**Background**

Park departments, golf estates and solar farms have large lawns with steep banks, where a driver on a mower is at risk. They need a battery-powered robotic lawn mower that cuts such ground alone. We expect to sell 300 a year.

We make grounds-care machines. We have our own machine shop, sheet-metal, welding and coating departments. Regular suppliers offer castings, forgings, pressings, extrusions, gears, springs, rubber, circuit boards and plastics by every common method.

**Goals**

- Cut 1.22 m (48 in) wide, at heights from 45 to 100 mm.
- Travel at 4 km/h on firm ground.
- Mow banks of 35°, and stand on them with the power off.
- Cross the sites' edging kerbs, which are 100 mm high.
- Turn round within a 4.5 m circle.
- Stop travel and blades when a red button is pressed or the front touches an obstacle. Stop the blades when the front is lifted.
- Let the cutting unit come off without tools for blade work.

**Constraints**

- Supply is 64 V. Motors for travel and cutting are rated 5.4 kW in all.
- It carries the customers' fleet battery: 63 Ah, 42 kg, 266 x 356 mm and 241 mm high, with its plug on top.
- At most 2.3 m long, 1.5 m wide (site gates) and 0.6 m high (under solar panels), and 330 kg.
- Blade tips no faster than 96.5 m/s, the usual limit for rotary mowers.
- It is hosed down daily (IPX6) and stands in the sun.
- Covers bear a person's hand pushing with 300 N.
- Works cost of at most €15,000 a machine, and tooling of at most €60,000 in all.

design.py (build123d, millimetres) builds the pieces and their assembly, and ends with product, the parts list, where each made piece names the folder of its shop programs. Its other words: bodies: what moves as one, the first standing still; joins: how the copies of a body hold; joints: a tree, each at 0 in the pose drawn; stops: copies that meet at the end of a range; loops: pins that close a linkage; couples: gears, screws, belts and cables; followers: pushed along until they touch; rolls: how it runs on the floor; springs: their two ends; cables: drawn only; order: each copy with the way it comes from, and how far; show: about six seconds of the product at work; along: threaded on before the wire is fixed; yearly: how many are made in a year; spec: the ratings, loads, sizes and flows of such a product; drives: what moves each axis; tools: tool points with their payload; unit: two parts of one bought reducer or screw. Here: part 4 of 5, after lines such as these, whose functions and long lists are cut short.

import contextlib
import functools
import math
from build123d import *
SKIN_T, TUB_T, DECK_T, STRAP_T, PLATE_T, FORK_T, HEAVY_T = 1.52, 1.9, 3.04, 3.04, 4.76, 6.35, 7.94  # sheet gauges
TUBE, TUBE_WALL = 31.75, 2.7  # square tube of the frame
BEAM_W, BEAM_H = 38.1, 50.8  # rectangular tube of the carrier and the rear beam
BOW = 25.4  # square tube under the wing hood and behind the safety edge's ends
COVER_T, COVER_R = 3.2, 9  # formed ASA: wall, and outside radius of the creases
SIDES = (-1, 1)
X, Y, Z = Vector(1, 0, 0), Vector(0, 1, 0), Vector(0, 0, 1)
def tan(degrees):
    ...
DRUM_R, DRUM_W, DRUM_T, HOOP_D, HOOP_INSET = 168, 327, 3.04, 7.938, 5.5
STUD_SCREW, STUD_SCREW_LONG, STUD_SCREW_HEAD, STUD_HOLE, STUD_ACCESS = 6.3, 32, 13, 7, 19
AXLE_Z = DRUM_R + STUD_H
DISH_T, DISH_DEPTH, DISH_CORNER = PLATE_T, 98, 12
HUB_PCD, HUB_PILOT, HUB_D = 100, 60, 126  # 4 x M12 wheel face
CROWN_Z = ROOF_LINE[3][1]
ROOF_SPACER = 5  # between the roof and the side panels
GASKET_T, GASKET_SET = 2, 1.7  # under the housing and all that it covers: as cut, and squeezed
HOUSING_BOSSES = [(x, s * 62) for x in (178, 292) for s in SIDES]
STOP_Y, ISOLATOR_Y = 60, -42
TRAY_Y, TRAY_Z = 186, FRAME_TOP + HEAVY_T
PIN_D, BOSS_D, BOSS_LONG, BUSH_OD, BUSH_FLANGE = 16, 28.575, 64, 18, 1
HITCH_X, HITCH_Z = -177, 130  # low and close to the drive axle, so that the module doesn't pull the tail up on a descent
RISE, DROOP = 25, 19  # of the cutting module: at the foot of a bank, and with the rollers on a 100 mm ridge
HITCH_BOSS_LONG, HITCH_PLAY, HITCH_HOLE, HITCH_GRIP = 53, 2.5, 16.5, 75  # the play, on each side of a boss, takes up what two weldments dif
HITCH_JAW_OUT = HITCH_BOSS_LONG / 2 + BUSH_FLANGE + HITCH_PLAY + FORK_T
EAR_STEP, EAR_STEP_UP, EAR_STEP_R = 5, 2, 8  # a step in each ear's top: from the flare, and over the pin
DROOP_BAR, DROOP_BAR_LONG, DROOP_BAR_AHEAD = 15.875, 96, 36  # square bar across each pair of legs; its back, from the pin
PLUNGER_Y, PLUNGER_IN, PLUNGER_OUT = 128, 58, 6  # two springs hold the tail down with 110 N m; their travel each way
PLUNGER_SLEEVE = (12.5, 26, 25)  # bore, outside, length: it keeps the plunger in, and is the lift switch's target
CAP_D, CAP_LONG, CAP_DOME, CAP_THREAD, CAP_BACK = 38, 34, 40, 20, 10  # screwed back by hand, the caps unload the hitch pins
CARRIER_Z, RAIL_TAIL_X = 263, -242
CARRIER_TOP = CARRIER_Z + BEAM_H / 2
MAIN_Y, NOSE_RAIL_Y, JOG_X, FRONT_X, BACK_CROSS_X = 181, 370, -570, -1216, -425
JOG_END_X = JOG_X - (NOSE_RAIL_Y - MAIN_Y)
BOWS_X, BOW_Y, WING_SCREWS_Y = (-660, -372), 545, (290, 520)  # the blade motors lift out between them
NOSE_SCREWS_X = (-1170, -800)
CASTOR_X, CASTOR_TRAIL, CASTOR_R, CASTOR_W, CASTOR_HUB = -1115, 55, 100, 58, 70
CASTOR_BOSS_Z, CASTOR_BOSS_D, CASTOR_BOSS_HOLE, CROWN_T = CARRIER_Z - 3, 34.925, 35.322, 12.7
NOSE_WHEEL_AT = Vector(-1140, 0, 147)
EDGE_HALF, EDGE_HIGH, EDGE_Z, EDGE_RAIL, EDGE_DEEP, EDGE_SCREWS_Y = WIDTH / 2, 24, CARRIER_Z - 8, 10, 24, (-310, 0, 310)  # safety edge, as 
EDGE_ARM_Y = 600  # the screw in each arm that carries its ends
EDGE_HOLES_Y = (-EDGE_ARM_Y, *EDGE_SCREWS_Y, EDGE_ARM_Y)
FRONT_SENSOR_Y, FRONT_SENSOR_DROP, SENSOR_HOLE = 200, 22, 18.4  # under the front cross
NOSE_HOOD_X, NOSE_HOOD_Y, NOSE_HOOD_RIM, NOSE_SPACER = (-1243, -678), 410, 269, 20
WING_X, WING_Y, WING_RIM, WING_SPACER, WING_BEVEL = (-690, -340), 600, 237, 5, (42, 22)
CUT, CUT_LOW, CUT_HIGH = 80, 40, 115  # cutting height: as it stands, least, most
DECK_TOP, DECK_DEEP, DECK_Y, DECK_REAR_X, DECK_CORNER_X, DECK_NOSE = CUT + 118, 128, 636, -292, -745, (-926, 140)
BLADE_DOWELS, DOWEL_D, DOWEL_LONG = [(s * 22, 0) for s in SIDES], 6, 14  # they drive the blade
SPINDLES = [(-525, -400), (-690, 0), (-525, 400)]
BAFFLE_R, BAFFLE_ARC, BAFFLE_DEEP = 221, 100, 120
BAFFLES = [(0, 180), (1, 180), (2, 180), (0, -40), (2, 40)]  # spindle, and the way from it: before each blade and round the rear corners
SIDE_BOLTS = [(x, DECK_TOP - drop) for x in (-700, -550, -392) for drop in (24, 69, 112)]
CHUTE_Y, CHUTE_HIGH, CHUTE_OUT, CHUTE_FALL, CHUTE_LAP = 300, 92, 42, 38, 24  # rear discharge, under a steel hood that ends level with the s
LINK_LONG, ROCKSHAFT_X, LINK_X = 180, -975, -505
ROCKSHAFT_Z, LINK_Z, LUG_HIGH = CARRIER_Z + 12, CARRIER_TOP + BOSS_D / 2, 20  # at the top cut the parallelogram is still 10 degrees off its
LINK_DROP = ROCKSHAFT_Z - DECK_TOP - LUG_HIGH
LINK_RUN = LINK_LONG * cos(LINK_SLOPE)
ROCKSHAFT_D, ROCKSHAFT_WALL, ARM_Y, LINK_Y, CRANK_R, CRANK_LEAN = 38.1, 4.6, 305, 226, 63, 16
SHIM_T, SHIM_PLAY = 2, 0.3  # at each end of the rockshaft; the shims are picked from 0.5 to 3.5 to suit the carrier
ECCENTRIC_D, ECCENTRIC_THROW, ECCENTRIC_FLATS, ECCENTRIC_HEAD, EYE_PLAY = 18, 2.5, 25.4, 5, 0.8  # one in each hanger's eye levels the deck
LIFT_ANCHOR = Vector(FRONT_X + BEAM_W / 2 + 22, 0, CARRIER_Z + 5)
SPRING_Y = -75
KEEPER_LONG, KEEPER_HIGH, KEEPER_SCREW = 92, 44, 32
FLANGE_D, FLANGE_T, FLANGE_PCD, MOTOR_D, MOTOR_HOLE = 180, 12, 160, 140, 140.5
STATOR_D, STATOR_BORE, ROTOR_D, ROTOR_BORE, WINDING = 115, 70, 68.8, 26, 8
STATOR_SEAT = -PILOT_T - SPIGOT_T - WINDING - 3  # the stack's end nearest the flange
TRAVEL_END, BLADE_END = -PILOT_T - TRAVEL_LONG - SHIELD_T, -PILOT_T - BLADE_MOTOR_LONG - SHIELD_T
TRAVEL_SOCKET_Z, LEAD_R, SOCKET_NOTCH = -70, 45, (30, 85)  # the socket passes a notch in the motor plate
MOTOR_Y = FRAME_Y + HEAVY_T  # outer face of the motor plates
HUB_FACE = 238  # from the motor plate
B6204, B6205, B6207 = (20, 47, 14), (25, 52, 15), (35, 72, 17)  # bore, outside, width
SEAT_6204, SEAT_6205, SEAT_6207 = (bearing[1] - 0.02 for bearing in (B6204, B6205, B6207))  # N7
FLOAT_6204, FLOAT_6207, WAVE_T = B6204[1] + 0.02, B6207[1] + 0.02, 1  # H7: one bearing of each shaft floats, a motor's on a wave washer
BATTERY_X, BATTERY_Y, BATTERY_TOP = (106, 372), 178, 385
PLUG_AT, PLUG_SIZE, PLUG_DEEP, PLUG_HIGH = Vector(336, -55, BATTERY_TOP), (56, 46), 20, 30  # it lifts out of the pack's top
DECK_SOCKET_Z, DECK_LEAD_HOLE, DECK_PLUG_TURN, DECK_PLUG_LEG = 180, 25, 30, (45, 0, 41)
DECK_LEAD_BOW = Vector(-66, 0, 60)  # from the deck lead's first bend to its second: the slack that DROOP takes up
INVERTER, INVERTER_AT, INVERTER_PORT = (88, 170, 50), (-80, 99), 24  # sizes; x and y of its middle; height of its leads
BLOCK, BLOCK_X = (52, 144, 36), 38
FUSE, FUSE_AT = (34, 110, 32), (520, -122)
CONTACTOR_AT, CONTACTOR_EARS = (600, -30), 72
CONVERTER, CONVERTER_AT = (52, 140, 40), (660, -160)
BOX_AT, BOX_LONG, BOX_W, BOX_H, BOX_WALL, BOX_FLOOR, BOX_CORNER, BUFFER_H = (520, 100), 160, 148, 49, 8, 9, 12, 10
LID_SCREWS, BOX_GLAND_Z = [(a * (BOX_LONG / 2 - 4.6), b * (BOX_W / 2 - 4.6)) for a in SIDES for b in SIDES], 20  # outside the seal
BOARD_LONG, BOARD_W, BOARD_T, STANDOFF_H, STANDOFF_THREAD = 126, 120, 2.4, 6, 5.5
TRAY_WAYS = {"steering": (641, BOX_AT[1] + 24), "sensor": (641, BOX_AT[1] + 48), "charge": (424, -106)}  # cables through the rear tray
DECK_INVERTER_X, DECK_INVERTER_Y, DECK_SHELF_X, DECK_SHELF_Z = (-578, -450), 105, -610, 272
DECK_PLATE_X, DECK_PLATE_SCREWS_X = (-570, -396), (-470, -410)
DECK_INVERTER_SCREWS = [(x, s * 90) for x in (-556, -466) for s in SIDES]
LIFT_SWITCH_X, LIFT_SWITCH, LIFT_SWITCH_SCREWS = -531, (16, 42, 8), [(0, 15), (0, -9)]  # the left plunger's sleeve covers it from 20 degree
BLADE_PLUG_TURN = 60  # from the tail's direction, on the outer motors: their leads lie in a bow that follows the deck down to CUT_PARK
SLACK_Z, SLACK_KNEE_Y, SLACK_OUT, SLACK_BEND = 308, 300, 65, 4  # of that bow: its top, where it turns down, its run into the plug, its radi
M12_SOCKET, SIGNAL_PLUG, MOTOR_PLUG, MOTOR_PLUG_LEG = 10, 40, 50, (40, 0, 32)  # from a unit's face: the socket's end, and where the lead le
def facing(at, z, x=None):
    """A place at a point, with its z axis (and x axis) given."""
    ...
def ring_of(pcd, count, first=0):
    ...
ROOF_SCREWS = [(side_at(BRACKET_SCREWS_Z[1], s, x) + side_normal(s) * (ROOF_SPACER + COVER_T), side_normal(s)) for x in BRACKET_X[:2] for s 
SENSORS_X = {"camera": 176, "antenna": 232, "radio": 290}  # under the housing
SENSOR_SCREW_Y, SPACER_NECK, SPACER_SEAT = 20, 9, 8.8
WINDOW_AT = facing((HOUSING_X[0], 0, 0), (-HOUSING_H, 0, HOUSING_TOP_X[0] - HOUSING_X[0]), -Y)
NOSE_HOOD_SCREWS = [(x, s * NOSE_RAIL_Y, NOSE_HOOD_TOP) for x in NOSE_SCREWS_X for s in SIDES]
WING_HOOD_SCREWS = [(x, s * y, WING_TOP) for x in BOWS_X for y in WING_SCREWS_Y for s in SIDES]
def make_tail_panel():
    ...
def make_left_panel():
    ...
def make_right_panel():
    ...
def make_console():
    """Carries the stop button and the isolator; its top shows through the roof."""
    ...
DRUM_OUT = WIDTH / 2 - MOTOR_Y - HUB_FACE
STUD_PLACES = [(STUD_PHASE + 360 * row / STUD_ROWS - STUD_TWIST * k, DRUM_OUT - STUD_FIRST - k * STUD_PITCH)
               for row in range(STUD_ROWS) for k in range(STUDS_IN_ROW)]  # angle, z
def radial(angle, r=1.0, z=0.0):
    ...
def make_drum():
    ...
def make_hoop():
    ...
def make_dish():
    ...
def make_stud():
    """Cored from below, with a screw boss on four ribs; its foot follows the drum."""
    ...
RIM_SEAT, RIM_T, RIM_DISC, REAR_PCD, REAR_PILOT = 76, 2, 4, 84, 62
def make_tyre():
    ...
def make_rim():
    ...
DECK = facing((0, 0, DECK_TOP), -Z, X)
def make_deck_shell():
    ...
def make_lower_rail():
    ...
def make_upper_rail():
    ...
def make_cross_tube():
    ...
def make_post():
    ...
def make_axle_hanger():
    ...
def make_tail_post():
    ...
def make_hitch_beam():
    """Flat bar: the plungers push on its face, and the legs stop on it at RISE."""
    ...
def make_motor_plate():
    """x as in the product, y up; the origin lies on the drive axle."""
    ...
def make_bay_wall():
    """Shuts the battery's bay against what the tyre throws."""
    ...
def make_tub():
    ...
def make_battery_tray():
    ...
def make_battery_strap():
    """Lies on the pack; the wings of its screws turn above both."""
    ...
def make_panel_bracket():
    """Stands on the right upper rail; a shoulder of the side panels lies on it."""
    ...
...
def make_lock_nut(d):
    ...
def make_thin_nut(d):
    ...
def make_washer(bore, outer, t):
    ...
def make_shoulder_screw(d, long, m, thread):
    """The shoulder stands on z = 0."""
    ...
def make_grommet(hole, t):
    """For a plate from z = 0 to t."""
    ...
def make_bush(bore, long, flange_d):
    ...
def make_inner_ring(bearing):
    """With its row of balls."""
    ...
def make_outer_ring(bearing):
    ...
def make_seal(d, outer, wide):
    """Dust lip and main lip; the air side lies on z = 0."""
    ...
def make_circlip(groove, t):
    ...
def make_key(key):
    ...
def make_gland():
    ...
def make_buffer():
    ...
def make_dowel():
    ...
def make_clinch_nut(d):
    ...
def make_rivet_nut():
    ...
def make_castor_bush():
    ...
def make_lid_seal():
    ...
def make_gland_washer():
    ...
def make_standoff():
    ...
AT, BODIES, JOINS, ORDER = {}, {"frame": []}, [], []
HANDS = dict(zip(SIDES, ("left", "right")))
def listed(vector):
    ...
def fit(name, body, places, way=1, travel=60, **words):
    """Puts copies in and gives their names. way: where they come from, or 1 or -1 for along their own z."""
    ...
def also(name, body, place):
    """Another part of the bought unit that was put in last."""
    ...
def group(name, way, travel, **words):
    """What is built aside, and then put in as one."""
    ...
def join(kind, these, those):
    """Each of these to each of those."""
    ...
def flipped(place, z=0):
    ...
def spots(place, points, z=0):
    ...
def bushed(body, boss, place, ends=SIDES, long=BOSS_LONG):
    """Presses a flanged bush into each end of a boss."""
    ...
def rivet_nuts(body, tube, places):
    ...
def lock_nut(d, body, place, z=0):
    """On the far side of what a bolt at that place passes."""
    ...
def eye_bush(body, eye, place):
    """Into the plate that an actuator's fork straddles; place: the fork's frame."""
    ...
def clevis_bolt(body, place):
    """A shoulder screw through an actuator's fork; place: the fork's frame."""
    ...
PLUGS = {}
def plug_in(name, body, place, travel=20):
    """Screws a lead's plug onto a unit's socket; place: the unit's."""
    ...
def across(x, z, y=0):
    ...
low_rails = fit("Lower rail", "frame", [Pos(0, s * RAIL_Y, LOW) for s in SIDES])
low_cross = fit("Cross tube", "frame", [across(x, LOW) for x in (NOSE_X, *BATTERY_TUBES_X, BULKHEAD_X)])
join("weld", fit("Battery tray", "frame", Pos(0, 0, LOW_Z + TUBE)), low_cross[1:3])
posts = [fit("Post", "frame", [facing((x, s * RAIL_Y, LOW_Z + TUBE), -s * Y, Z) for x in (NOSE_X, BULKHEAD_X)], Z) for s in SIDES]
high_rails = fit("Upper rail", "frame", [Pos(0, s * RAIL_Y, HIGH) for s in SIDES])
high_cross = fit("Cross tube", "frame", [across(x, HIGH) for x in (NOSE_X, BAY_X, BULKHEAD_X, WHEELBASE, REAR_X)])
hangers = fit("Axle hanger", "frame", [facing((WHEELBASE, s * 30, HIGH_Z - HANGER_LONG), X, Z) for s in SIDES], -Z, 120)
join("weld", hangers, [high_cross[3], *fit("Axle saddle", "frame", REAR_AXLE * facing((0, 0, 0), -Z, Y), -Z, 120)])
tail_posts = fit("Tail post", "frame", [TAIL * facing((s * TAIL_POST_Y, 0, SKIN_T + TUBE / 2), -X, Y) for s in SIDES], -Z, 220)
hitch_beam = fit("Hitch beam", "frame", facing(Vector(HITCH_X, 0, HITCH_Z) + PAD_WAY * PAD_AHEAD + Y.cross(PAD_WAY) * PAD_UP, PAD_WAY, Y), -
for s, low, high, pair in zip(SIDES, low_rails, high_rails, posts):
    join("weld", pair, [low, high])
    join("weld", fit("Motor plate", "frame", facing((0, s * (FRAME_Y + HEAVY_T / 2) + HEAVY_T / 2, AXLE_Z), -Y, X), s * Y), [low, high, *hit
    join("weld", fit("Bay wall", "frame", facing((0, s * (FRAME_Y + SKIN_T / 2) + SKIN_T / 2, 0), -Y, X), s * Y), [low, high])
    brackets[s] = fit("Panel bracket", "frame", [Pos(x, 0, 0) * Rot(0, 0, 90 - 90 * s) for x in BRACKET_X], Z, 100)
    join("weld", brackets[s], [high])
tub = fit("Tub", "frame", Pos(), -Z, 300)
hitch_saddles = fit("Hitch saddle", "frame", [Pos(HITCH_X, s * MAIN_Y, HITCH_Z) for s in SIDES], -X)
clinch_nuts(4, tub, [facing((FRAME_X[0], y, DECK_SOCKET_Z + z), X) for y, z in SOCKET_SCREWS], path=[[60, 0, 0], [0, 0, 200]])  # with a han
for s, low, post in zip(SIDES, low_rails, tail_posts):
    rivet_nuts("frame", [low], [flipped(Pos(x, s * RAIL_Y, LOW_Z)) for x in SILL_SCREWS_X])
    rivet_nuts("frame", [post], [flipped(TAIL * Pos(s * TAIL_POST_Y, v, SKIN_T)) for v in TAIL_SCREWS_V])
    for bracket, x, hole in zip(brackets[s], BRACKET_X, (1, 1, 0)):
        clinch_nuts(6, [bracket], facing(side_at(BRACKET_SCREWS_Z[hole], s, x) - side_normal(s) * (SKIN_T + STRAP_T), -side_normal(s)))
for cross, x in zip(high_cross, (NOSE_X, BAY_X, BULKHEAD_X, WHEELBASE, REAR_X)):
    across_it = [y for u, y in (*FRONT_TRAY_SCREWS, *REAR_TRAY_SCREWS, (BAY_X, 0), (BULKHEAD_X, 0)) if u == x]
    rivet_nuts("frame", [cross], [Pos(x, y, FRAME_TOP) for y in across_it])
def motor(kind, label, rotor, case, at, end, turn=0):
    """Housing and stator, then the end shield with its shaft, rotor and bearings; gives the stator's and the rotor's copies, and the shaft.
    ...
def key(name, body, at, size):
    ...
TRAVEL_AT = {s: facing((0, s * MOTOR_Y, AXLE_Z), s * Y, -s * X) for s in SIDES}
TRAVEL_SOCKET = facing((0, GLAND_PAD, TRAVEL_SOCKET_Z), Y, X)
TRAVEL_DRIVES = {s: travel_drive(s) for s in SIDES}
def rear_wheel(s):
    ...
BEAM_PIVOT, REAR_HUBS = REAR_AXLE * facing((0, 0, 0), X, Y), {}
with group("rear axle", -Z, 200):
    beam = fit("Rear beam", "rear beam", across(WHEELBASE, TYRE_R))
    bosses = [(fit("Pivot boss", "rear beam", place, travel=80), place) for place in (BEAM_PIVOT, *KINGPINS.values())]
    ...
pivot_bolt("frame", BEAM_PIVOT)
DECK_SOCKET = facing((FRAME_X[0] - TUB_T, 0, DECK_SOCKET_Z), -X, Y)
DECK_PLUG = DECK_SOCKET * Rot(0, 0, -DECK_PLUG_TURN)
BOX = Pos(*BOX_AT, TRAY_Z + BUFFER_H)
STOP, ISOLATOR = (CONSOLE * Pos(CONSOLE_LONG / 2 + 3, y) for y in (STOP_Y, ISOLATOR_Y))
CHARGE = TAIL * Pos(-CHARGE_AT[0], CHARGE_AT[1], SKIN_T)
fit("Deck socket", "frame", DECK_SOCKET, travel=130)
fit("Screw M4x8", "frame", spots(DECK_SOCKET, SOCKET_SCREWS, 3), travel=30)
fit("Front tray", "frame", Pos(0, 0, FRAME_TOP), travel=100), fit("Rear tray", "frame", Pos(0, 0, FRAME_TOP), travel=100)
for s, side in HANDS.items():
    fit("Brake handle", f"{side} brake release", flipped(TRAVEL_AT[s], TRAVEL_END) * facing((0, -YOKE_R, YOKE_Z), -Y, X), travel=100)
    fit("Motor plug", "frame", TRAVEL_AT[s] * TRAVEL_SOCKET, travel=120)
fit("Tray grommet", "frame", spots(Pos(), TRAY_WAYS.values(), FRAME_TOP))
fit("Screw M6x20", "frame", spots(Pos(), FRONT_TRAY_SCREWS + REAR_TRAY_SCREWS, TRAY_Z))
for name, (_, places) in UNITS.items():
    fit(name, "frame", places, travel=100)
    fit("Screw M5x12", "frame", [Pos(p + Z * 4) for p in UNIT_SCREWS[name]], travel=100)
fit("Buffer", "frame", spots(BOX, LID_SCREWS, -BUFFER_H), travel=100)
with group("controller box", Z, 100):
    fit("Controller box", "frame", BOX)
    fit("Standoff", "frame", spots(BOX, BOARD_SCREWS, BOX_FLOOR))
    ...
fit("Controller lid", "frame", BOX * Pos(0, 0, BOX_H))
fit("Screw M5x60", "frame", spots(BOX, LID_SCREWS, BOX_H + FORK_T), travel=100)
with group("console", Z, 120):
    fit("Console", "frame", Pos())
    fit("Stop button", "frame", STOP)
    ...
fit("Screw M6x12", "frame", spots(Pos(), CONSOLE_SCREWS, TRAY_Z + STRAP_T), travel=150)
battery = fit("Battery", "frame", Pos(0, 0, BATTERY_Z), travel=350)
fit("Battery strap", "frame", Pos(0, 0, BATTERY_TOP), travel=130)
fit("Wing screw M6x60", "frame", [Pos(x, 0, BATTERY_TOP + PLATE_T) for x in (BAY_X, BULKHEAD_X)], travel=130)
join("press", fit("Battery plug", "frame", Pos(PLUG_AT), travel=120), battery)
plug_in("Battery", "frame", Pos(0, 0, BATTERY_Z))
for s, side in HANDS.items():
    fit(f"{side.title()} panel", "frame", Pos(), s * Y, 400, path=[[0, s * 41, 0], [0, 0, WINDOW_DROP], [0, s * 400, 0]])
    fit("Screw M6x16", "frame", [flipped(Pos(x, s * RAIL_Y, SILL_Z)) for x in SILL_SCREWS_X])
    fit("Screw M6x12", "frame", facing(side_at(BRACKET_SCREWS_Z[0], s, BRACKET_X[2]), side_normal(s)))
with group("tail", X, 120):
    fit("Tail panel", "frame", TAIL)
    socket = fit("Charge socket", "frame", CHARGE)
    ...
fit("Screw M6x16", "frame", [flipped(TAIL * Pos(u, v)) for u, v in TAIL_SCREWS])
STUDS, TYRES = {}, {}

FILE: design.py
for s, side in HANDS.items():
    at, body = facing((0, s * (MOTOR_Y + HUB_FACE), AXLE_Z), s * Y, X), f"{side} roller"
    with group(body, s * Y, 250):
        drum = fit("Drum", body, at)
        join("weld", fit("Dish", body, at, travel=250), drum)
        for z, way in ((DRUM_OUT - HOOP_INSET, 1), (DRUM_OUT - DRUM_W + HOOP_INSET, -1)):
            join("weld", fit("Hoop", body, at * Pos(0, 0, z), way), drum)
        STUDS[s] = fit("Stud", body, [at * facing(radial(a, DRUM_R, z), radial(a), radial(a + 90)) for a, z in STUD_PLACES])
        seat = math.sqrt((DRUM_R - DRUM_T) ** 2 - (STUD_SCREW_HEAD / 2) ** 2)
        fit("Stud screw", body, [at * facing(radial(a, seat, z), -radial(a), Z) for a, z in STUD_PLACES], travel=40)
    fit("Bolt M12x20", body, spots(at, ring_of(HUB_PCD, 4, 45), DISH_T), travel=250)
    wheel = f"{side} rear wheel"
    fit("Rim", wheel, rear_wheel(s), travel=150)
    TYRES[s] = also("Tyre", wheel, rear_wheel(s))
    fit("Bolt M8x16", wheel, spots(rear_wheel(s), ring_of(REAR_PCD, 4, 45), RIM_DISC + 3), travel=100)
    join("snap", fit("Hub cap", wheel, rear_wheel(s) * Pos(0, 0, REAR_END + 1)), REAR_HUBS[s])

# ---------------------------------------------------------------- the cutting module: carrier, lift and deck
ROCKSHAFT = facing((ROCKSHAFT_X, 0, ROCKSHAFT_Z), Y, X)
LINK_WAY, CRANK_WAY = Vector(LINK_RUN, 0, -LINK_DROP), CRANK_TIP - ROCKSHAFT.position
LIFT_CASE, LIFT_ROD = (facing(at, LIFT_WAY, Y.cross(LIFT_WAY)) for at in (LIFT_ANCHOR, CRANK_TIP))
LINKS = [(x, s, y) for s in SIDES for x, y in ((ROCKSHAFT_X, ARM_Y), (LINK_X, LINK_Y))]  # pivot's x, side, inner face
PIVOT_Z = {ROCKSHAFT_X: ROCKSHAFT_Z, LINK_X: LINK_Z}
LINK_FEET = {s: facing((LINK_X, s * LINK_Y, LINK_Z), -s * Y, X) for s in SIDES}
PLUNGERS = {s: facing((BACK_CROSS_X, s * PLUNGER_Y, CARRIER_Z), X, Y) for s in SIDES}
EDGE, LIFT_SWITCH_AT = facing((FRONT_X - BEAM_W / 2, 0, EDGE_Z), -X, Y), facing((LIFT_SWITCH_X, -DECK_INVERTER_Y, CARRIER_Z), -Y, X)

SENSOR_TABS = [facing((FRONT_X - 12, s * FRONT_SENSOR_Y, CARRIER_Z - BEAM_H / 2), X, -Y) for s in SIDES]
BLADE_PLUGS = [Pos(x - LEAD_R, y, DECK_TOP + FLANGE_T) * Rot(0, 0, math.copysign(BLADE_PLUG_TURN, -y) if y else -90) for x, y in SPINDLES]
BLADE_DRIVES, CASTORS, THRUST = [], {}, {}


def upright(at, x, t):
    """A plate t thick about a point, in the xz plane."""
    return facing(Vector(at) - Y * (t / 2), Y, x)


def link_eye(x, s, y):
    return facing((x + LINK_RUN, s * y, PIVOT_Z[x] - LINK_DROP), -s * Y, X)


def levelling_foot(eye):
    """On the lug's outer face, in line with a link's eye."""
    return flipped(eye, LUG_GAP)


def lug_bolt(eye):
    fit("Bolt M10x40", "deck", flipped(levelling_foot(eye) * Pos(ECCENTRIC_THROW, 0), -HEAVY_T), travel=45)


def eccentric(eye):
    """Over the lug's bolt and into the link's eye, and locked there."""
    fit("Eccentric", "deck", levelling_foot(eye), travel=35)
    fit("Lock nut M10", "deck", levelling_foot(eye) * Pos(ECCENTRIC_THROW, 0, ECCENTRIC_LONG + ECCENTRIC_HEAD), travel=20)


def axle_bolt(body, axle):
    """Through a fork and its wheel's sleeve."""
    also("Castor sleeve", body, axle)
    fit("Bolt M12x100", body, axle * Pos(0, 0, FORK_Y), travel=120)
    lock_nut(12, body, axle, -FORK_Y)


def blade_drive(k):
    label, at = f"blade {k + 1}", Pos(*SPINDLES[k], DECK_TOP)
    turn = 60 * k + 30
    spindle = at * Rot(0, 0, turn)
    with group(f"{label} motor", Z, 180):
        motors, _ = motor("Blade", label, label, "deck", at, BLADE_END, turn)
        with group(f"{label} top shield", Z, 60):
            fit("Top shield", "deck", at)
            fit("Wave washer", "deck", at * Pos(0, 0, BEARING_TOP), -1)
            fit("Motor socket", "deck", at * Pos(-LEAD_R, 0, FLANGE_T))
        fit("Screw M5x80", "deck", spots(flipped(at, BLADE_END), TIES), travel=160)
        key("Key 5x5x16", label, spindle, BLADE_KEY)
        with group(f"{label} adapter", -Z, 60):  # its disc lies on the press's anvil
            adapter = fit("Blade adapter", label, spindle, -1)
            join("press", fit("Dowel", label, spots(spindle, BLADE_DOWELS, ADAPTER_Z[2] - PLATE_T), -1, 30), adapter)
    bolts = spots(at, ring_of(FLANGE_PCD, 6), FLANGE_T)
    fit("Bolt M8x25", "deck", bolts)
    fit("Lock nut M8", "deck", [flipped(bolt, -FLANGE_T - DECK_T) for bolt in bolts], travel=160)
    fit("Angled motor plug", "deck", BLADE_PLUGS[k])
    fit("Blade", label, spindle * Pos(0, 0, CUT - DECK_TOP), -1)
    seat = spindle * Pos(0, 0, ADAPTER_Z[2] - PLATE_T)
    fit("Blade washer", label, flipped(seat))  # it also shuts the dowels in
    lock_nut(12, label, seat, -4)
    return motors


with group("cutting module", -X, 200):
    main_rails, nose_rails, hood_arms = [], [], []
    for s in SIDES:
        turn = Rot(90 + 90 * s, 0, 0)  # on the right, a left one turned over
        main_rails += fit("Main rail", "carrier", Pos(0, s * MAIN_Y, CARRIER_Z) * turn, Z)
        jog = fit("Jog", "carrier", Pos(JOG_END_X, s * NOSE_RAIL_Y, CARRIER_Z) * turn * Rot(0, 0, 45), Z)
        nose_rails += fit(f"{HANDS[s].title()} nose rail", "carrier", Pos(0, s * NOSE_RAIL_Y, CARRIER_Z), Z)
        join("weld", jog, [main_rails[-1], nose_rails[-1]])
        arm = fit("Hood arm", "carrier", Pos(BOWS_X[0], 0, CARRIER_TOP + BOW / 2) * Rot(0, 0, 90 * s))
        join("weld", arm, jog)
        hood_arms += arm
    front_cross = fit("Front cross", "carrier", across(FRONT_X, CARRIER_Z))
    join("weld", front_cross, nose_rails)
    edge_arms, edge_arm_x = [], FRONT_X - (BEAM_W - BOW) / 2  # their faces are flush with the cross
    for s in SIDES:
        cross_end = fit("Cross end", "carrier", facing((FRONT_X, s * FRONT_HALF, CARRIER_Z), s * Y, X))
        join("weld", cross_end, front_cross)
        edge_arm = fit("Edge arm", "carrier", facing((edge_arm_x, 0, EDGE_Z), -X, s * Y))
        join("weld", edge_arm, cross_end)
        join("weld", fit("Arm end", "carrier", facing((edge_arm_x, s * (EDGE_HALF - STRAP_T), EDGE_Z), s * Y, X)), edge_arm)
        edge_arms += edge_arm
    back_cross = fit("Back cross", "carrier", across(BACK_CROSS_X, CARRIER_Z))
    join("weld", back_cross, main_rails)
    bow = fit("Hood bow", "carrier", across(BOWS_X[1], CARRIER_TOP + BOW / 2))
    join("weld", bow, main_rails)
    lift_anchors = fit("Lift anchor", "carrier", [upright((NOSE_RAIL_X[0], y, LIFT_ANCHOR.Z), Z, FORK_T) for y in (0, SPRING_Y)], X)
    nose_cheeks = fit("Nose cheek", "carrier", [facing(NOSE_WHEEL_AT + Y * y, -Y, X) for y in (FORK_Y, PLATE_T - FORK_Y)], -Z)
    join("weld", lift_anchors + nose_cheeks + fit("Sensor tab", "carrier", SENSOR_TABS, -Z), front_cross)
    bosses, swivels, legs, droop_stops = [], [], {}, {}
    for s, main, nose in zip(SIDES, main_rails, nose_rails):
        legs[s] = fit("Hitch leg", "carrier", [facing((HITCH_X, s * MAIN_Y + y, HITCH_Z), -Y, X) for y in (BEAM_W / 2 + FORK_T, -BEAM_W / 2)], X)
        join("weld", legs[s], [main])
        seat = Pos(HITCH_X, s * MAIN_Y, HITCH_Z) * Rot(0, DROOP, 0) * facing((-DROOP_BAR_AHEAD - DROOP_BAR / 2, 0, EAR_STEP_UP + DROOP_BAR / 2), Z, Y)
        droop_stops[s] = fit("Droop stop", "carrier", seat, -X)
        join("weld", droop_stops[s], legs[s])
        for name, long, place, on in (("Hitch boss", HITCH_BOSS_LONG, facing((HITCH_X, s * MAIN_Y, HITCH_Z), Y, X), legs[s]),
                                      ("Pivot boss", BOSS_LONG, facing((LINK_X, s * MAIN_Y, LINK_Z), Y, X), [main]),
                                      ("Pivot boss", BOSS_LONG, PLUNGERS[s], back_cross)):  # welded in front only: behind, it centres the spring
            bosses.append((fit(name, "carrier", place, travel=80), place, long))
            join("weld", bosses[-1][0], on)
        place = Pos(CASTOR_X, s * NOSE_RAIL_Y, CASTOR_BOSS_Z)
        swivels.append((fit("Castor boss", "carrier", place, travel=80), place))
        join("weld", swivels[-1][0], [nose])
    for boss, place, long in bosses:
        bushed("carrier", boss, place, long=long)
    eye_bush("carrier", lift_anchors[:1], LIFT_CASE)
    rivet_nuts("carrier", front_cross, spots(EDGE, [(y, 0) for y in EDGE_SCREWS_Y]))
    for s, edge_arm in zip(SIDES, edge_arms):
        rivet_nuts("carrier", [edge_arm], spots(EDGE, [(s * EDGE_ARM_Y, 0)]))
    for boss, place in swivels:
        join("press", fit("Castor bush", "carrier", [place * facing(Z * (end * CASTOR_BOSS_HALF), Z * end, X) for end in SIDES], travel=40), boss)
    for s, main, nose, arm in zip(SIDES, main_rails, nose_rails, hood_arms):
        rivet_nuts("carrier", [main], [Pos(x, s * MAIN_Y, CARRIER_TOP) for x in DECK_PLATE_SCREWS_X])
        rivet_nuts("carrier", [nose], [Pos(x, s * NOSE_RAIL_Y, CARRIER_TOP) for x in NOSE_SCREWS_X]
                   + [facing((ROCKSHAFT_X + u * KEEPER_SCREW, s * FRONT_HALF, CARRIER_Z), s * Y) for u in SIDES])
        for tube_under, x in zip(([arm], bow), BOWS_X):
            rivet_nuts("carrier", tube_under, [Pos(x, s * y, CARRIER_TOP + BOW) for y in WING_SCREWS_Y])
    for s, main in zip(SIDES, main_rails):
        fit("Tube grommet", "carrier", facing((BACK_CROSS_X + s * (BEAM_W / 2 - TUBE_WALL), 0, CARRIER_Z), s * X))
        join("press", fit("Tube plug", "carrier", facing((MAIN_RAIL_X[1], s * MAIN_Y, CARRIER_Z), X, Y)), [main])
    for s, side in HANDS.items():
        at, body = PLUNGERS[s], f"{side} plunger"
        spring = fit("Thrust spring", "carrier", at * Pos(0, 0, BEAM_W / 2), travel=60)
        plunger = fit("Plunger", body, at, travel=300)
        fit("Plunger sleeve", body, flipped(at, PLUNGER_NOSE), travel=50)
        lock_nut(12, body, at, PLUNGER_NUT)
        fit("Thin nut M12", body, at * Pos(0, 0, CAP_TIP - CAP_LONG - 6), travel=30)
        THRUST[s] = spring + plunger + fit("Thrust cap", body, at * Pos(0, 0, CAP_TIP), travel=30)

    with group("rockshaft", -Z, 150):
        rockshaft = fit("Rockshaft", "rockshaft", ROCKSHAFT)
        cranks = [fit(name, "rockshaft", upright(ROCKSHAFT.position + Y * y, CRANK_WAY, FORK_T), -Y, 400)[0] for name, y in (("Crank", 0), ("Spring crank", SPRING_Y))]
        join("weld", cranks, rockshaft)
        ends = [ROCKSHAFT * Pos(0, 0, s * ROCKSHAFT_BOSS_Y) for s in SIDES]
        bosses = [fit("Pivot boss", "rockshaft", end, s, 80) for s, end in zip(SIDES, ends)]
        arms = [fit("Lift arm", "rockshaft", upright(ROCKSHAFT.position + Y * s * (ARM_Y + HEAVY_T / 2), LINK_WAY, HEAVY_T), s) for s in SIDES]
        join("weld", sum(bosses + arms, []), rockshaft)
        for s, end, boss, arm in zip(SIDES, ends, bosses, arms):
            bushed("rockshaft", boss, end, [s])
            join("press", fit("Link bush", "rockshaft", link_eye(ROCKSHAFT_X, s, ARM_Y)), arm)
        eye_bush("rockshaft", cranks[:1], LIFT_ROD)
    for s, side in HANDS.items():
        at = facing((ROCKSHAFT_X, s * FRONT_HALF, CARRIER_Z), s * Y, -s * X)
        fit("Shim", "carrier", at * Pos(0, PIN_UP, -BEAM_W - SHIM_T), -Z, 40)
        with group(f"{side} keeper", s * Y, 90):
            keeper = fit("Keeper", "carrier", at)
            join("weld", fit("Keeper pin", "carrier", at * Pos(0, PIN_UP), -1), keeper)
        fit("Screw M6x20", "carrier", spots(at, [(-KEEPER_SCREW, 0), (KEEPER_SCREW, 0)], PLATE_T))
    LIFT_BY = fit("Lift actuator", "lift case", LIFT_CASE, Z, 150) + also("Lift rod", "lift rod", LIFT_ROD)
    clevis_bolt("lift case", LIFT_CASE), clevis_bolt("lift rod", LIFT_ROD)
    plug_in("Lift actuator", "lift case", LIFT_CASE)
    SPRING = fit("Assist spring", "carrier", facing(LIFT_ANCHOR + Y * SPRING_Y + LIFT_WAY * HOOK_SEAT, LIFT_WAY, Y), Z, 150)

    with group("deck", -Z, 120):
        shell = fit("Deck shell", "deck", DECK)
        baffles = [Pos(*SPINDLES[k], DECK_TOP - DECK_T - BAFFLE_DEEP) * Rot(0, 0, middle - BAFFLE_ARC / 2) for k, middle in BAFFLES]
        join("weld", fit("Baffle", "deck", baffles, -1, 160), shell)
        chute = Pos(DECK_REAR_X, 0, DECK_TOP - DECK_DEEP)
        guard = fit("Discharge guard", "deck", chute, X)
        join("weld", guard, shell)
        join("weld", fit("Guard cheek", "deck", [chute * facing(Y * y, -Y, X) for y in (CHUTE_Y + DECK_T, -CHUTE_Y)], X), guard + shell)
        lugs = [upright((x + LINK_RUN + ECCENTRIC_THROW, s * (y - LUG_GAP - HEAVY_T / 2), DECK_TOP), -X, HEAVY_T) for x, s, y in LINKS]
        join("weld", fit("Front lug", "deck", lugs[::2], Z) + fit("Rear lug", "deck", lugs[1::2], Z), shell)
        BLADE_DRIVES += [blade_drive(k) for k in range(len(SPINDLES))]
        for s in SIDES:
            fit("Side plate", "deck", facing((0, s * (DECK_Y + STRAP_T / 2) + STRAP_T / 2, 0), -Y, X), s * Y)
            fit("Screw M6x16", "deck", [facing((x, s * (DECK_Y + STRAP_T), z), s * Y) for x, z in SIDE_BOLTS])
            fit("Lock nut M6", "deck", [facing((x, s * (DECK_Y - DECK_T), z), -s * Y) for x, z in SIDE_BOLTS], travel=12)
            lug_bolt(link_eye(LINK_X, s, LINK_Y))
    for s, side in HANDS.items():
        body = f"{side} link"
        with group(body, s * Y, 110):
            bar = fit("Lift link", body, upright(LINK_FEET[s].position + Y * s * (HEAVY_T / 2), LINK_WAY, HEAVY_T))
            join("weld", fit("Link pin", body, LINK_FEET[s]), bar)
            join("press", fit("Link bush", body, link_eye(LINK_X, s, LINK_Y)), bar)
        fit("Washer M12", body, LINK_FEET[s] * Pos(0, 0, LINK_NUT_Z), travel=30)
        fit("Lock nut M12", body, LINK_FEET[s] * Pos(0, 0, LINK_NUT_Z + 2.5), travel=30)
        lug_bolt(link_eye(ROCKSHAFT_X, s, ARM_Y))
        eccentric(link_eye(LINK_X, s, LINK_Y)), eccentric(link_eye(ROCKSHAFT_X, s, ARM_Y))
    with group("deck inverter", Z, 150):
        fit("Inverter plate", "carrier", Pos(0, 0, CARRIER_TOP))
        fit("Deck inverter", "carrier", Pos(0, 0, CARRIER_TOP), -1, 120)
        fit("Screw M5x12", "carrier", spots(Pos(), DECK_INVERTER_SCREWS, CARRIER_TOP + PLATE_T))
        fit("Lift switch", "carrier", LIFT_SWITCH_AT)
        fit("Screw M4x12", "carrier", spots(LIFT_SWITCH_AT, LIFT_SWITCH_SCREWS, LIFT_SWITCH[2]))
    fit("Screw M6x20", "carrier", spots(Pos(), DECK_PLATE_SCREWS, CARRIER_TOP + PLATE_T))

    for s, side in HANDS.items():
        top, castor = Pos(CASTOR_X, s * NOSE_RAIL_Y, FORK_TOP), f"{side} castor"
        axle = facing((CASTOR_X + CASTOR_TRAIL, s * NOSE_RAIL_Y, CASTOR_R), s * Y, X)
        with group(f"{side} castor fork", -Z, 100):
            crown = fit("Fork crown", castor, top * Pos(0, 0, -CROWN_T))
            join("weld", fit("Fork cheek", castor, [top * facing(Y * y, -Y, X) for y in (FORK_Y, PLATE_T - FORK_Y)], -Z) + fit("Castor spindle", castor, top), crown)
        fit("Spindle washer", castor, top * Pos(0, 0, SPINDLE_TOP))
        fit("Bolt M10x20", castor, top * Pos(0, 0, SPINDLE_TOP + 3))
        CASTORS[s] = fit("Castor wheel", f"{castor} wheel", axle, -Z, 200)
        axle_bolt(castor, axle)
    fit("Castor wheel", "nose wheel", facing(NOSE_WHEEL_AT, Y, X), -Z, 200)
    axle_bolt("carrier", facing(NOSE_WHEEL_AT, Y, X))
    for tab in SENSOR_TABS:
        sensor = flipped(tab * Pos(0, FRONT_SENSOR_DROP))
        fit("Front sensor", "carrier", sensor)
        fit("Front sensor nut", "carrier", tab * Pos(0, FRONT_SENSOR_DROP, STRAP_T))
        plug_in("Front sensor", "carrier", sensor)
    edge_rail = fit("Edge rail", "carrier", EDGE)
    fit("Screw M6x16", "carrier", spots(EDGE, [(y, 0) for y in EDGE_HOLES_Y], 2))
    join("press", fit("Safety edge", "carrier", EDGE, Y, 2 * EDGE_HALF + 20), edge_rail)
    for hood, screws, spacer, long in (("Nose hood", NOSE_HOOD_SCREWS, NOSE_SPACER, 40), ("Wing hood", WING_HOOD_SCREWS, WING_SPACER, 25)):
        fit(f"Spacer {spacer}", "carrier", [Pos(x, y, z - COVER_T - spacer) for x, y, z in screws])
        fit(hood, "carrier", Pos(), travel=150)
        fit("Hood washer", "carrier", [Pos(p) for p in screws], travel=90)
        fit(f"Screw M6x{long}", "carrier", [Pos(x, y, z + 1.6) for x, y, z in screws], travel=90)
for s, cheeks in zip(SIDES, hitch_saddles):
    place = facing((HITCH_X, s * (MAIN_Y - HITCH_JAW_OUT + HITCH_GRIP - 0.2), HITCH_Z), s * Y, Z)  # at the outer end of its play
    join("snap", fit("Hitch pin", "frame", place, travel=92), [cheeks])
fit("Deck plug", "frame", DECK_PLUG, travel=30, path=[[-32, 0, 0], [0, 0, 240]])

# ---------------------------------------------------------------- roof
CROWN = Pos(0, 0, CROWN_Z)
with group("roof", Z, 220):
    roof = fit("Roof", "frame", Pos())
    join("press", fit(f"Spacer {ROOF_SPACER}", "frame", [facing(at - normal * (ROOF_SPACER + COVER_T), normal, X) for at, normal in ROOF_SCREWS], -1, 20), roof)
    fit("Housing gasket", "frame", CROWN)
    for name, x in SENSORS_X.items():
        fit(name.title(), "frame", CROWN * Pos(x, 0, GASKET_SET))
        fit("Screw M4x12", "frame", [flipped(CROWN * Pos(x, s * SENSOR_SCREW_Y), -COVER_T) for s in SIDES], travel=200)
    housing = fit("Sensor housing", "frame", CROWN * Pos(0, 0, GASKET_SET), travel=80)
    join("glue", fit("Window", "frame", CROWN * Pos(0, 0, GASKET_SET) * WINDOW_AT), housing)
    fit("Computer", "frame", CROWN * Pos(0, 0, -COVER_T), -1, 200)
    fit("Housing screw", "frame", [flipped(CROWN * Pos(x, y), -COVER_T - COMPUTER_POST - 3) for x, y in HOUSING_BOSSES], travel=200)
    plug_in("Computer", "frame", CROWN * Pos(0, 0, -COVER_T))
fit("Wing screw M6x20", "frame", [facing(at, normal, normal.cross(X)) for at, normal in ROOF_SCREWS], travel=40)


# ================================================================ cables
def cable(d, *way, finish="black rubber", flex=False, bend=3.3):
    """A cable along corners that are rounded to bend x d; a body's name says what carries the corners after it. With flex it gives in the next bend, not on the straight."""
    body, corners = "frame", []
    for item in way:
        if isinstance(item, str):
            body = item
        else:
            corners.append((body, Vector(item)))
    runs = [(b[1] - a[1]).normalized() for a, b in zip(corners, corners[1:])]
    through = [(*corners[0], runs[0])]
    for (body, p), a, b in zip(corners[1:], runs, runs[1:]):
        reach = bend * d * tan(a.get_angle(b) / 2)
        through += [(through[-1][0] if flex else body, p - a * reach, a), (body, p + b * reach, b)] if reach > 0.5 else [(body, p, a)]
    through.append((*corners[-1], runs[-1]))
    return {"d": d, "finish": finish, "through": [[body, listed(p), listed(run)] for body, p, run in through]}


def box_lead(end, y, out):
    """From the board's terminal straight out through a gland."""
    return [(BOX * Pos(end * x, y, BOX_GLAND_Z)).position for x in (BOARD_LONG / 2 - 4, out)]


def to_plug(name, straight, k=0):
    """The last run of a lead, into its plug."""
    return [(PLUGS[name][k] * Pos(0, 0, z)).position for z in (straight, 0)]


def from_shelf(y, top=None):
    """Up from the deck inverter, to run under the hoods."""
    return ["carrier", *[(DECK_SHELF_X + 14, y, z) for z in (DECK_SHELF_Z, top or DECK_RUN_Z)]]


def to_blade_plug(plug, straight):
    """The last run of a blade motor's lead."""
    return ["deck", *[(plug * Pos(MOTOR_PLUG_LEG) * Pos(out, 0, 0)).position for out in (straight, 0)]]


def from_battery(x, y):
    """Out of the battery plug's left side."""
    return [(PLUG_AT.X + x, v, PLUG_Z) for v in (PLUG_AT.Y - PLUG_SIZE[1] / 2, y)]


RED, ORANGE = "red rubber", "orange rubber"
PLUG_Z, POWER_Z, LEAD_Z, LOOM_Z, DECK_RUN_Z = BATTERY_TOP + 17, TRAY_Z + 18, TRAY_Z + INVERTER_PORT, TRAY_Z + BUFFER_H + BOX_GLAND_Z, 303
BLOCK_SIDE, BLOCK_FACE, INVERTER_FACE = BLOCK[1] / 2 - 13, BLOCK_X - BLOCK[0] / 2, INVERTER_AT[0] + INVERTER[0] / 2
FUSE_HALF, CONVERTER_SIDE = FUSE[1] / 2 - 13, CONVERTER_AT[1] + CONVERTER[0] / 2
SWITCH_X, SWITCH_Z = (ISOLATOR * Pos(-25, 0, -35)).position.X, (ISOLATOR * Pos(-25, 0, -35)).position.Z
CONTACTOR_X, CONTACTOR_Y, CONTACTOR_Z = *CONTACTOR_AT, TRAY_Z + 48
DECK_BEND = (DECK_PLUG * Pos(DECK_PLUG_LEG) * Pos(60, 0, 0)).position  # the deck's lead lies in an S, with slack for the hitch's whole range
LOOP_Z, LOOP_X = 440, 560  # the computer's lead lies in a loop, long enough to lift the roof and unplug it

CABLES = [
    cable(12, *from_battery(4, FUSE_AT[1] - 4), (402, FUSE_AT[1] - 4, PLUG_Z), (455, FUSE_AT[1] - 4, POWER_Z), (FUSE_AT[0] - FUSE_HALF, FUSE_AT[1] - 4, POWER_Z), finish=RED),
    cable(12, (FUSE_AT[0] + FUSE_HALF, FUSE_AT[1], POWER_Z), (592, FUSE_AT[1], POWER_Z), (656, ISOLATOR_Y - 12, SWITCH_Z), (SWITCH_X, ISOLATOR_Y - 12, SWITCH_Z), finish=RED),
    cable(12, (SWITCH_X, CONTACTOR_Y, SWITCH_Z), (678, CONTACTOR_Y, SWITCH_Z), (642, CONTACTOR_Y, CONTACTOR_Z), (CONTACTOR_X + 28, CONTACTOR_Y, CONTACTOR_Z), finish=RED),
    cable(12, (CONTACTOR_X - 28, CONTACTOR_Y, CONTACTOR_Z), (520, CONTACTOR_Y, CONTACTOR_Z), (440, -204, CONTACTOR_Z), (330, -204, POWER_Z),
          (BLOCK_X - 12, -204, POWER_Z), (BLOCK_X - 12, -BLOCK_SIDE, POWER_Z), finish=RED),
    cable(12, *from_battery(-20, -190), (230, -190, PLUG_Z), (130, -190, POWER_Z), (BLOCK_X + 12, -190, POWER_Z), (BLOCK_X + 12, -BLOCK_SIDE, POWER_Z)),
    cable(4, (606, CONTACTOR_Y - 27, 356), (606, CONVERTER_SIDE, 356), finish=RED),
    cable(4, *from_battery(-9, -150), (390, -150, PLUG_Z), (440, -150, POWER_Z), (CONVERTER_AT[0] - 57, -150, POWER_Z)),
    cable(8, *from_battery(19, TRAY_WAYS["charge"][1]), (*TRAY_WAYS["charge"], PLUG_Z), (*TRAY_WAYS["charge"], 300), (650, 150, 300), (CHARGE * Pos(0, 0, 80)).position, (CHARGE * Pos(0, 0, 40)).position),
    cable(6, *box_lead(1, -24, 132), (652, CONVERTER_SIDE, LOOM_Z)),
    cable(5, *box_lead(1, -48, 120), (640, 10, LOOM_Z), (CONTACTOR_X + 20, CONTACTOR_Y + 20, LOOM_Z)),
    cable(5, *box_lead(1, 0, 118), (668, STOP_Y, SWITCH_Z), (STOP * Pos(-19, 0, -38)).position),
    cable(5, *box_lead(1, 24, TRAY_WAYS["steering"][0] - BOX_AT[0]), (*TRAY_WAYS["steering"], 284), (560, 150, 270), "steering case", *to_plug("Steering actuator", 44)),
    cable(5, *box_lead(1, 48, TRAY_WAYS["sensor"][0] - BOX_AT[0]), (*TRAY_WAYS["sensor"], 290), *to_plug("Tail sensor", 30)),
    cable(6, *box_lead(-1, 40, 124), (396, 200, LOOM_Z), (BLOCK_X, 200, LOOM_Z), (BLOCK_X, BLOCK_SIDE, LOOM_Z)),
    cable(6, *box_lead(-1, 0, 124), (396, BOX_AT[1], LOOP_Z), (LOOP_X, BOX_AT[1], LOOP_Z), (LOOP_X, 30, LOOP_Z), *to_plug("Computer", 40)),
    cable(5, *box_lead(-1, -40, 130), (390, 60, 460), *to_plug("Battery", 35)),
    cable(18, (BLOCK_X, 0, TRAY_Z), (BLOCK_X, 0, DECK_SOCKET_Z), (DECK_SOCKET * Pos(0, 0, -22)).position),
    cable(18, (DECK_PLUG * Pos(DECK_PLUG_LEG)).position, DECK_BEND, "carrier", DECK_BEND + DECK_LEAD_BOW, (BACK_CROSS_X + 50, 0, CARRIER_Z), (DECK_INVERTER_X[1], 0, CARRIER_Z), flex=True),
    cable(6, *from_shelf(MOTOR_OFF), (-860, MOTOR_OFF, DECK_RUN_Z), "lift case", *to_plug("Lift actuator", 30)),
    cable(4, *from_shelf(20), (-900, 20, DECK_RUN_Z), (-940, 95, DECK_RUN_Z), (-1030, 95, DECK_RUN_Z), (-1150, 95, 222), (FRONT_X - 36, 95, 222), (FRONT_X - 36, 95, EDGE_Z - EDGE_HIGH / 2)),
    cable(4, "carrier", (LIFT_SWITCH_AT * Pos(-LIFT_SWITCH[0] / 2, 0, 4)).position, (DECK_SHELF_X - 30, -DECK_INVERTER_Y - 4, CARRIER_Z), (DECK_SHELF_X - 30, -70, CARRIER_Z), (DECK_SHELF_X, -70, CARRIER_Z)),
    *[cable(5, (x, 0, CROWN_Z + GASKET_SET), (x, 0, CROWN_Z - COVER_T - COMPUTER_POST)) for x in SENSORS_X.values()]]
for k, s in enumerate(SIDES):
    CABLES += [cable(d, (BLOCK_FACE, s * y, LEAD_Z), (INVERTER_FACE, s * y, LEAD_Z), finish=finish) for d, y, finish in ((5, 31, "black rubber"), (8, 40, RED), (8, 51, "black rubber"))]
    motor_plug, winding = ((TRAVEL_AT[s] * TRAVEL_SOCKET * Pos(0, 0, z)).position for z in (MOTOR_PLUG, STATOR_D / 2 - 3 - GLAND_PAD))
    for d, end, finish in ((10, motor_plug, ORANGE), *[(4, PLUGS[name][k].position, "black rubber") for name in ("Brake", "Encoder")]):
        CABLES.append(cable(d, (INVERTER_FACE, end.Y, LEAD_Z + d / 2), (0, end.Y, LEAD_Z + d / 2), end, finish=finish))
    CABLES.append(cable(8, (TRAVEL_AT[s] * TRAVEL_SOCKET).position, winding, finish=ORANGE))
    CABLES.append(cable(5, *from_shelf(s * 64), (-760, s * 130, DECK_RUN_Z), (-1030, s * 130, DECK_RUN_Z), *to_plug("Front sensor", 40, k)))
for (x, y), plug in zip(SPINDLES, BLADE_PLUGS):
    if y:
        knee = (DECK_SHELF_X + 14, math.copysign(SLACK_KNEE_Y, y), SLACK_Z)
        CABLES.append(cable(8, *from_shelf(0.22 * y, SLACK_Z), knee, *to_blade_plug(plug, SLACK_OUT), finish=ORANGE, bend=SLACK_BEND))
    else:
        CABLES.append(cable(8, *from_shelf(-20), (-650, -40, DECK_RUN_Z), (-655, -125, 290), *to_blade_plug(plug, 75), finish=ORANGE))
    CABLES.append(cable(8, "deck", plug.position, (x - LEAD_R, y, DECK_TOP + STATOR_SEAT + WINDING), finish=ORANGE))

def placed(name, piece):
    return [place * piece for place in AT[name]]


if __name__ == "__main__":
    assembly = Compound(children=[
        *placed("Lower rail", make_lower_rail()),  # Lower rail
        *placed("Cross tube", make_cross_tube()),  # Cross tube
        *placed("Battery tray", make_battery_tray()),  # Battery tray
        *placed("Post", make_post()),  # Post
        *placed("Upper rail", make_upper_rail()),  # Upper rail
        *placed("Axle hanger", make_axle_hanger()),  # Axle hanger
        *placed("Axle saddle", make_axle_saddle()),  # Axle saddle
        *placed("Tail post", make_tail_post()),  # Tail post
        *placed("Hitch beam", make_hitch_beam()),  # Hitch beam
        *placed("Motor plate", make_motor_plate()),  # Motor plate
        *placed("Bay wall", make_bay_wall()),  # Bay wall
        *placed("Panel bracket", make_panel_bracket()),  # Panel bracket
        *placed("Hitch saddle", make_hitch_saddle()),  # Hitch saddle
        *placed("Tub", make_tub()),  # Tub
        *placed("Clinch nut M4", make_clinch_nut(4)),  # Clinch nut M4
        *placed("Rivet nut", make_rivet_nut()),  # Rivet nut
        *placed("Clinch nut M6", make_clinch_nut(6)),  # Clinch nut M6
        *placed("Travel housing", make_travel_housing()),  # Travel housing
        *placed("Travel stator", make_travel_stator()),  # Travel stator
        *placed("Travel shaft", make_travel_shaft()),  # Travel shaft
        *placed("Travel rotor", make_travel_rotor()),  # Travel rotor
        *placed("Bearing 6204 inner ring", make_inner_ring(B6204)),  # Bearing 6204 inner ring
        *placed("Bearing 6204 outer ring", make_outer_ring(B6204)),  # Bearing 6204 outer ring
        *placed("End shield", make_end_shield()),  # End shield
        *placed("Motor circlip", make_circlip(MOTOR_GROOVE, 1.75)),  # Motor circlip
        *placed("Motor socket", make_motor_socket()),  # Motor socket
        *placed("Motor seal", make_seal(20, SEAL_D, SEAL_W)),  # Motor seal
        *placed("Wave washer", make_washer(40, 46, WAVE_T)),  # Wave washer
        *placed("Flange shield", make_flange_shield()),  # Flange shield
        *placed("Key 6x6x20", make_key(BRAKE_KEY)),  # Key 6x6x20
        *placed("Brake", make_brake()),  # Brake
        *placed("Brake yoke", make_brake_yoke()),  # Brake yoke
        *placed("Brake handle", make_brake_handle()),  # Brake handle
        *placed("Brake disc", make_brake_disc()),  # Brake disc
        *placed("Screw M5x60", make_cap_screw(5, 60)),  # Screw M5x60
        *placed("Screw M5x120", make_cap_screw(5, 120)),  # Screw M5x120
        *placed("Encoder", make_encoder()),  # Encoder
        *placed("Encoder disc", make_encoder_disc()),  # Encoder disc
        *placed("Screw M3x6", make_cap_screw(3, 6)),  # Screw M3x6
        *placed("Key 6x6x25", make_key(SUN_KEY)),  # Key 6x6x25
        *placed("Reducer", make_reducer()),  # Reducer
        *placed("Reducer sun", make_reducer_sun()),  # Reducer sun
        *placed("Reducer carrier", make_reducer_carrier()),  # Reducer carrier
        *placed("Axle housing", make_axle_housing()),  # Axle housing
        *placed("Axle", make_axle()),  # Axle
        *placed("Bearing 6207 inner ring", make_inner_ring(B6207)),  # Bearing 6207 inner ring
        *placed("Bearing 6207 outer ring", make_outer_ring(B6207)),  # Bearing 6207 outer ring
        *placed("Circlip", make_circlip(CIRCLIP_GROOVE, 2.5)),  # Circlip
        *placed("Axle seal", make_seal(*AXLE_SEAL)),  # Axle seal
        *placed("Drive hub", make_drive_hub()),  # Drive hub
        *placed("Washer M20", make_washer(21, 37, 3)),  # Washer M20
        *placed("Lock nut M20", make_lock_nut(20)),  # Lock nut M20
        *placed("Screw M8x120", make_cap_screw(8, 120)),  # Screw M8x120
        *placed("Motor plug", make_motor_plug()),  # Motor plug
        *placed("Signal plug", make_signal_plug()),  # Signal plug
        *placed("Rear beam", make_rear_beam()),  # Rear beam
        *placed("Pivot boss", make_pivot_boss()),  # Pivot boss
        *placed("Steering anchor", make_steering_anchor()),  # Steering anchor
        *placed("Steering stop", make_steering_stop()),  # Steering stop
        *placed("Eye bush", make_washer(EYE_PIN, EYE_HOLE, EYE_BUSH_LONG)),  # Eye bush
        *placed("Pivot bush", make_bush(PIN_D, 17, 24)),  # Pivot bush
        *placed("Left knuckle", make_left_knuckle()),  # Left knuckle
        *placed("Stub axle", make_stub_axle()),  # Stub axle
        *placed("Shoulder screw 16x80", make_shoulder_screw(PIN_D, 80, 12, 18)),  # Shoulder screw 16x80
        *placed("Washer M12", make_washer(13, 24, 2.5)),  # Washer M12
        *placed("Lock nut M12", make_lock_nut(12)),  # Lock nut M12
        *placed("Right knuckle", make_right_knuckle()),  # Right knuckle
        *placed("Tie rod", make_tie_rod()),  # Tie rod
        *placed("Rod end", make_rod_end()),  # Rod end
        *placed("Rod end ball", make_rod_end_ball()),  # Rod end ball
        *placed("Thin nut M10", make_thin_nut(10)),  # Thin nut M10
        *placed("Bolt M10x35", make_hex_bolt(10, 35)),  # Bolt M10x35
        *placed("Lock nut M10", make_lock_nut(10)),  # Lock nut M10
        *placed("Steering actuator", make_steering_actuator()),  # Steering actuator
        *placed("Steering rod", make_steering_rod()),  # Steering rod
        *placed("Shoulder screw 10x25", make_shoulder_screw(EYE_PIN, 25, 8, 13)),  # Shoulder screw 10x25
        *placed("Washer M8", make_washer(8.4, 16, 1.6)),  # Washer M8
        *placed("Bolt M10x40", make_hex_bolt(10, 40)),  # Bolt M10x40
        *placed("Rear hub", make_rear_hub()),  # Rear hub
        *placed("Bearing 6205 inner ring", make_inner_ring(B6205)),  # Bearing 6205 inner ring
        *placed("Bearing 6205 outer ring", make_outer_ring(B6205)),  # Bearing 6205 outer ring
        *placed("Hub spacer", make_hub_spacer()),  # Hub spacer
        *placed("Hub cap", make_hub_cap()),  # Hub cap
        *placed("Deck socket", make_deck_socket()),  # Deck socket
        *placed("Screw M4x8", make_button_screw(4, 8)),  # Screw M4x8
        *placed("Front tray", make_front_tray()),  # Front tray
        *placed("Rear tray", make_rear_tray()),  # Rear tray
        *placed("Tray grommet", make_grommet(16, HEAVY_T)),  # Tray grommet
        *placed("Screw M6x20", make_button_screw(6, 20)),  # Screw M6x20
        *placed("Travel inverter", make_travel_inverter()),  # Travel inverter
        *placed("Screw M5x12", make_button_screw(5, 12)),  # Screw M5x12
        *placed("Distribution block", make_distribution_block()),  # Distribution block
        *placed("Fuse holder", make_fuse_holder()),  # Fuse holder
        *placed("Contactor", make_contactor()),  # Contactor
        *placed("Converter", make_converter()),  # Converter
        *placed("Buffer", make_buffer()),  # Buffer
        *placed("Controller box", make_controller_box()),  # Controller box
        *placed("Standoff", make_standoff()),  # Standoff
        *placed("Controller board", make_controller_board()),  # Controller board
        *placed("Gland washer", make_gland_washer()),  # Gland washer
        *placed("Gland M12", make_gland()),  # Gland M12
        *placed("Lid seal", make_lid_seal()),  # Lid seal
        *placed("Controller lid", make_controller_lid()),  # Controller lid
        *placed("Console", make_console()),  # Console
        *placed("Stop button", make_stop_body()),  # Stop button
        *placed("Stop head", make_stop_head()),  # Stop head
        *placed("Stop nut", make_stop_nut()),  # Stop nut
        *placed("Stop contacts", make_stop_contacts()),  # Stop contacts
        *placed("Isolator", make_isolator()),  # Isolator
        *placed("Isolator bezel", make_isolator_bezel()),  # Isolator bezel
        *placed("Isolator knob", make_isolator_knob()),  # Isolator knob
        *placed("Screw M6x12", make_button_screw(6, 12)),  # Screw M6x12
        *placed("Battery", make_battery()),  # Battery
        *placed("Battery strap", make_battery_strap()),  # Battery strap
        *placed("Wing screw M6x60", make_wing_screw(60)),  # Wing screw M6x60
        *placed("Battery plug", make_battery_plug()),  # Battery plug
        *placed("Left panel", make_left_panel()),  # Left panel
        *placed("Screw M6x16", make_button_screw(6, 16)),  # Screw M6x16
        *placed("Right panel", make_right_panel()),  # Right panel
        *placed("Tail panel", make_tail_panel()),  # Tail panel
        *placed("Charge socket", make_charge_socket()),  # Charge socket
        *placed("Charge cap", make_charge_cap()),  # Charge cap
        *placed("Tail sensor", make_range_sensor()),  # Tail sensor
        *placed("Sensor nut", make_sensor_nut()),  # Sensor nut
        *placed("Drum", make_drum()),  # Drum
        *placed("Dish", make_dish()),  # Dish
        *placed("Hoop", make_hoop()),  # Hoop
        *placed("Stud", make_stud()),  # Stud
        *placed("Stud screw", make_stud_screw()),  # Stud screw
        *placed("Bolt M12x20", make_hex_bolt(12, 20)),  # Bolt M12x20
        *placed("Rim", make_rim()),  # Rim
        *placed("Tyre", make_tyre()),  # Tyre
        *placed("Bolt M8x16", make_hex_bolt(8, 16)),  # Bolt M8x16
        *placed("Main rail", make_main_rail()),  # Main rail
        *placed("Jog", make_jog()),  # Jog
        *placed("Left nose rail", make_left_nose_rail()),  # Left nose rail
        *placed("Hood arm", make_hood_arm()),  # Hood arm
        *placed("Right nose rail", make_right_nose_rail()),  # Right nose rail
        *placed("Front cross", make_front_cross()),  # Front cross
        *placed("Cross end", make_cross_end()),  # Cross end
        *placed("Edge arm", make_edge_arm()),  # Edge arm
        *placed("Arm end", make_arm_end()),  # Arm end
        *placed("Back cross", make_back_cross()),  # Back cross
        *placed("Hood bow", make_hood_bow()),  # Hood bow
        *placed("Lift anchor", make_lift_anchor()),  # Lift anchor
        *placed("Nose cheek", make_nose_cheek()),  # Nose cheek
        *placed("Sensor tab", make_sensor_tab()),  # Sensor tab
        *placed("Hitch leg", make_hitch_leg()),  # Hitch leg
        *placed("Droop stop", make_droop_stop()),  # Droop stop
        *placed("Hitch boss", make_hitch_boss()),  # Hitch boss
        *placed("Castor boss", make_castor_boss()),  # Castor boss
        *placed("Castor bush", make_castor_bush()),  # Castor bush
        *placed("Tube grommet", make_grommet(DECK_LEAD_HOLE, TUBE_WALL)),  # Tube grommet
        *placed("Tube plug", make_tube_plug()),  # Tube plug
        *placed("Thrust spring", make_thrust_spring()),  # Thrust spring
        *placed("Plunger", make_plunger()),  # Plunger
        *placed("Plunger sleeve", make_washer(*PLUNGER_SLEEVE)),  # Plunger sleeve
        *placed("Thrust cap", make_thrust_cap()),  # Thrust cap
        *placed("Rockshaft", make_rockshaft()),  # Rockshaft
        *placed("Crank", make_crank()),  # Crank
        *placed("Spring crank", make_spring_crank()),  # Spring crank
        *placed("Lift arm", make_lift_arm()),  # Lift arm
        *placed("Link bush", make_bush(ECCENTRIC_D, 9, 26)),  # Link bush
        *placed("Shim", make_washer(PIN_D + 0.1, 22, SHIM_T)),  # Shim
        *placed("Keeper", make_keeper()),  # Keeper
        *placed("Keeper pin", make_keeper_pin()),  # Keeper pin
        *placed("Lift actuator", make_lift_actuator()),  # Lift actuator
        *placed("Lift rod", make_lift_rod()),  # Lift rod
        *placed("Assist spring", make_assist_spring()),  # Assist spring
        *placed("Deck shell", make_deck_shell()),  # Deck shell
        *placed("Baffle", make_baffle()),  # Baffle
        *placed("Front lug", make_front_lug()),  # Front lug
        *placed("Rear lug", make_rear_lug()),  # Rear lug
        *placed("Blade housing", make_blade_housing()),  # Blade housing
        *placed("Blade stator", make_blade_stator()),  # Blade stator
        *placed("Blade shaft", make_blade_shaft()),  # Blade shaft
        *placed("Blade rotor", make_blade_rotor()),  # Blade rotor
        *placed("Top shield", make_top_shield()),  # Top shield
        *placed("Blade seal", make_seal(ADAPTER_NOSE, SEAL_D, SEAL_W)),  # Blade seal
        *placed("Screw M5x80", make_cap_screw(5, 80)),  # Screw M5x80
        *placed("Key 5x5x16", make_key(BLADE_KEY)),  # Key 5x5x16
        *placed("Blade adapter", make_blade_adapter()),  # Blade adapter
        *placed("Dowel", make_dowel()),  # Dowel
        *placed("Bolt M8x25", make_hex_bolt(8, 25)),  # Bolt M8x25
        *placed("Lock nut M8", make_lock_nut(8)),  # Lock nut M8
        *placed("Angled motor plug", make_angled_motor_plug()),  # Angled motor plug
        *placed("Blade", make_blade()),  # Blade
        *placed("Blade washer", make_washer(13.5, 44, 4)),  # Blade washer
        *placed("Side plate", make_side_plate()),  # Side plate
        *placed("Discharge guard", make_discharge_guard()),  # Discharge guard
        *placed("Guard cheek", make_guard_cheek()),  # Guard cheek
        *placed("Lock nut M6", make_lock_nut(6)),  # Lock nut M6
        *placed("Lift link", make_lift_link()),  # Lift link
        *placed("Link pin", make_link_pin()),  # Link pin
        *placed("Eccentric", make_eccentric()),  # Eccentric
        *placed("Thin nut M12", make_thin_nut(12)),  # Thin nut M12
        *placed("Inverter plate", make_inverter_plate()),  # Inverter plate
        *placed("Deck inverter", make_deck_inverter()),  # Deck inverter
        *placed("Lift switch", make_lift_switch()),  # Lift switch
        *placed("Screw M4x12", make_button_screw(4, 12)),  # Screw M4x12
        *placed("Fork crown", make_fork_crown()),  # Fork crown
        *placed("Fork cheek", make_fork_cheek()),  # Fork cheek
        *placed("Castor spindle", make_castor_spindle()),  # Castor spindle
        *placed("Spindle washer", make_washer(11, 34, 3)),  # Spindle washer
        *placed("Bolt M10x20", make_hex_bolt(10, 20)),  # Bolt M10x20
        *placed("Castor wheel", make_castor_wheel()),  # Castor wheel
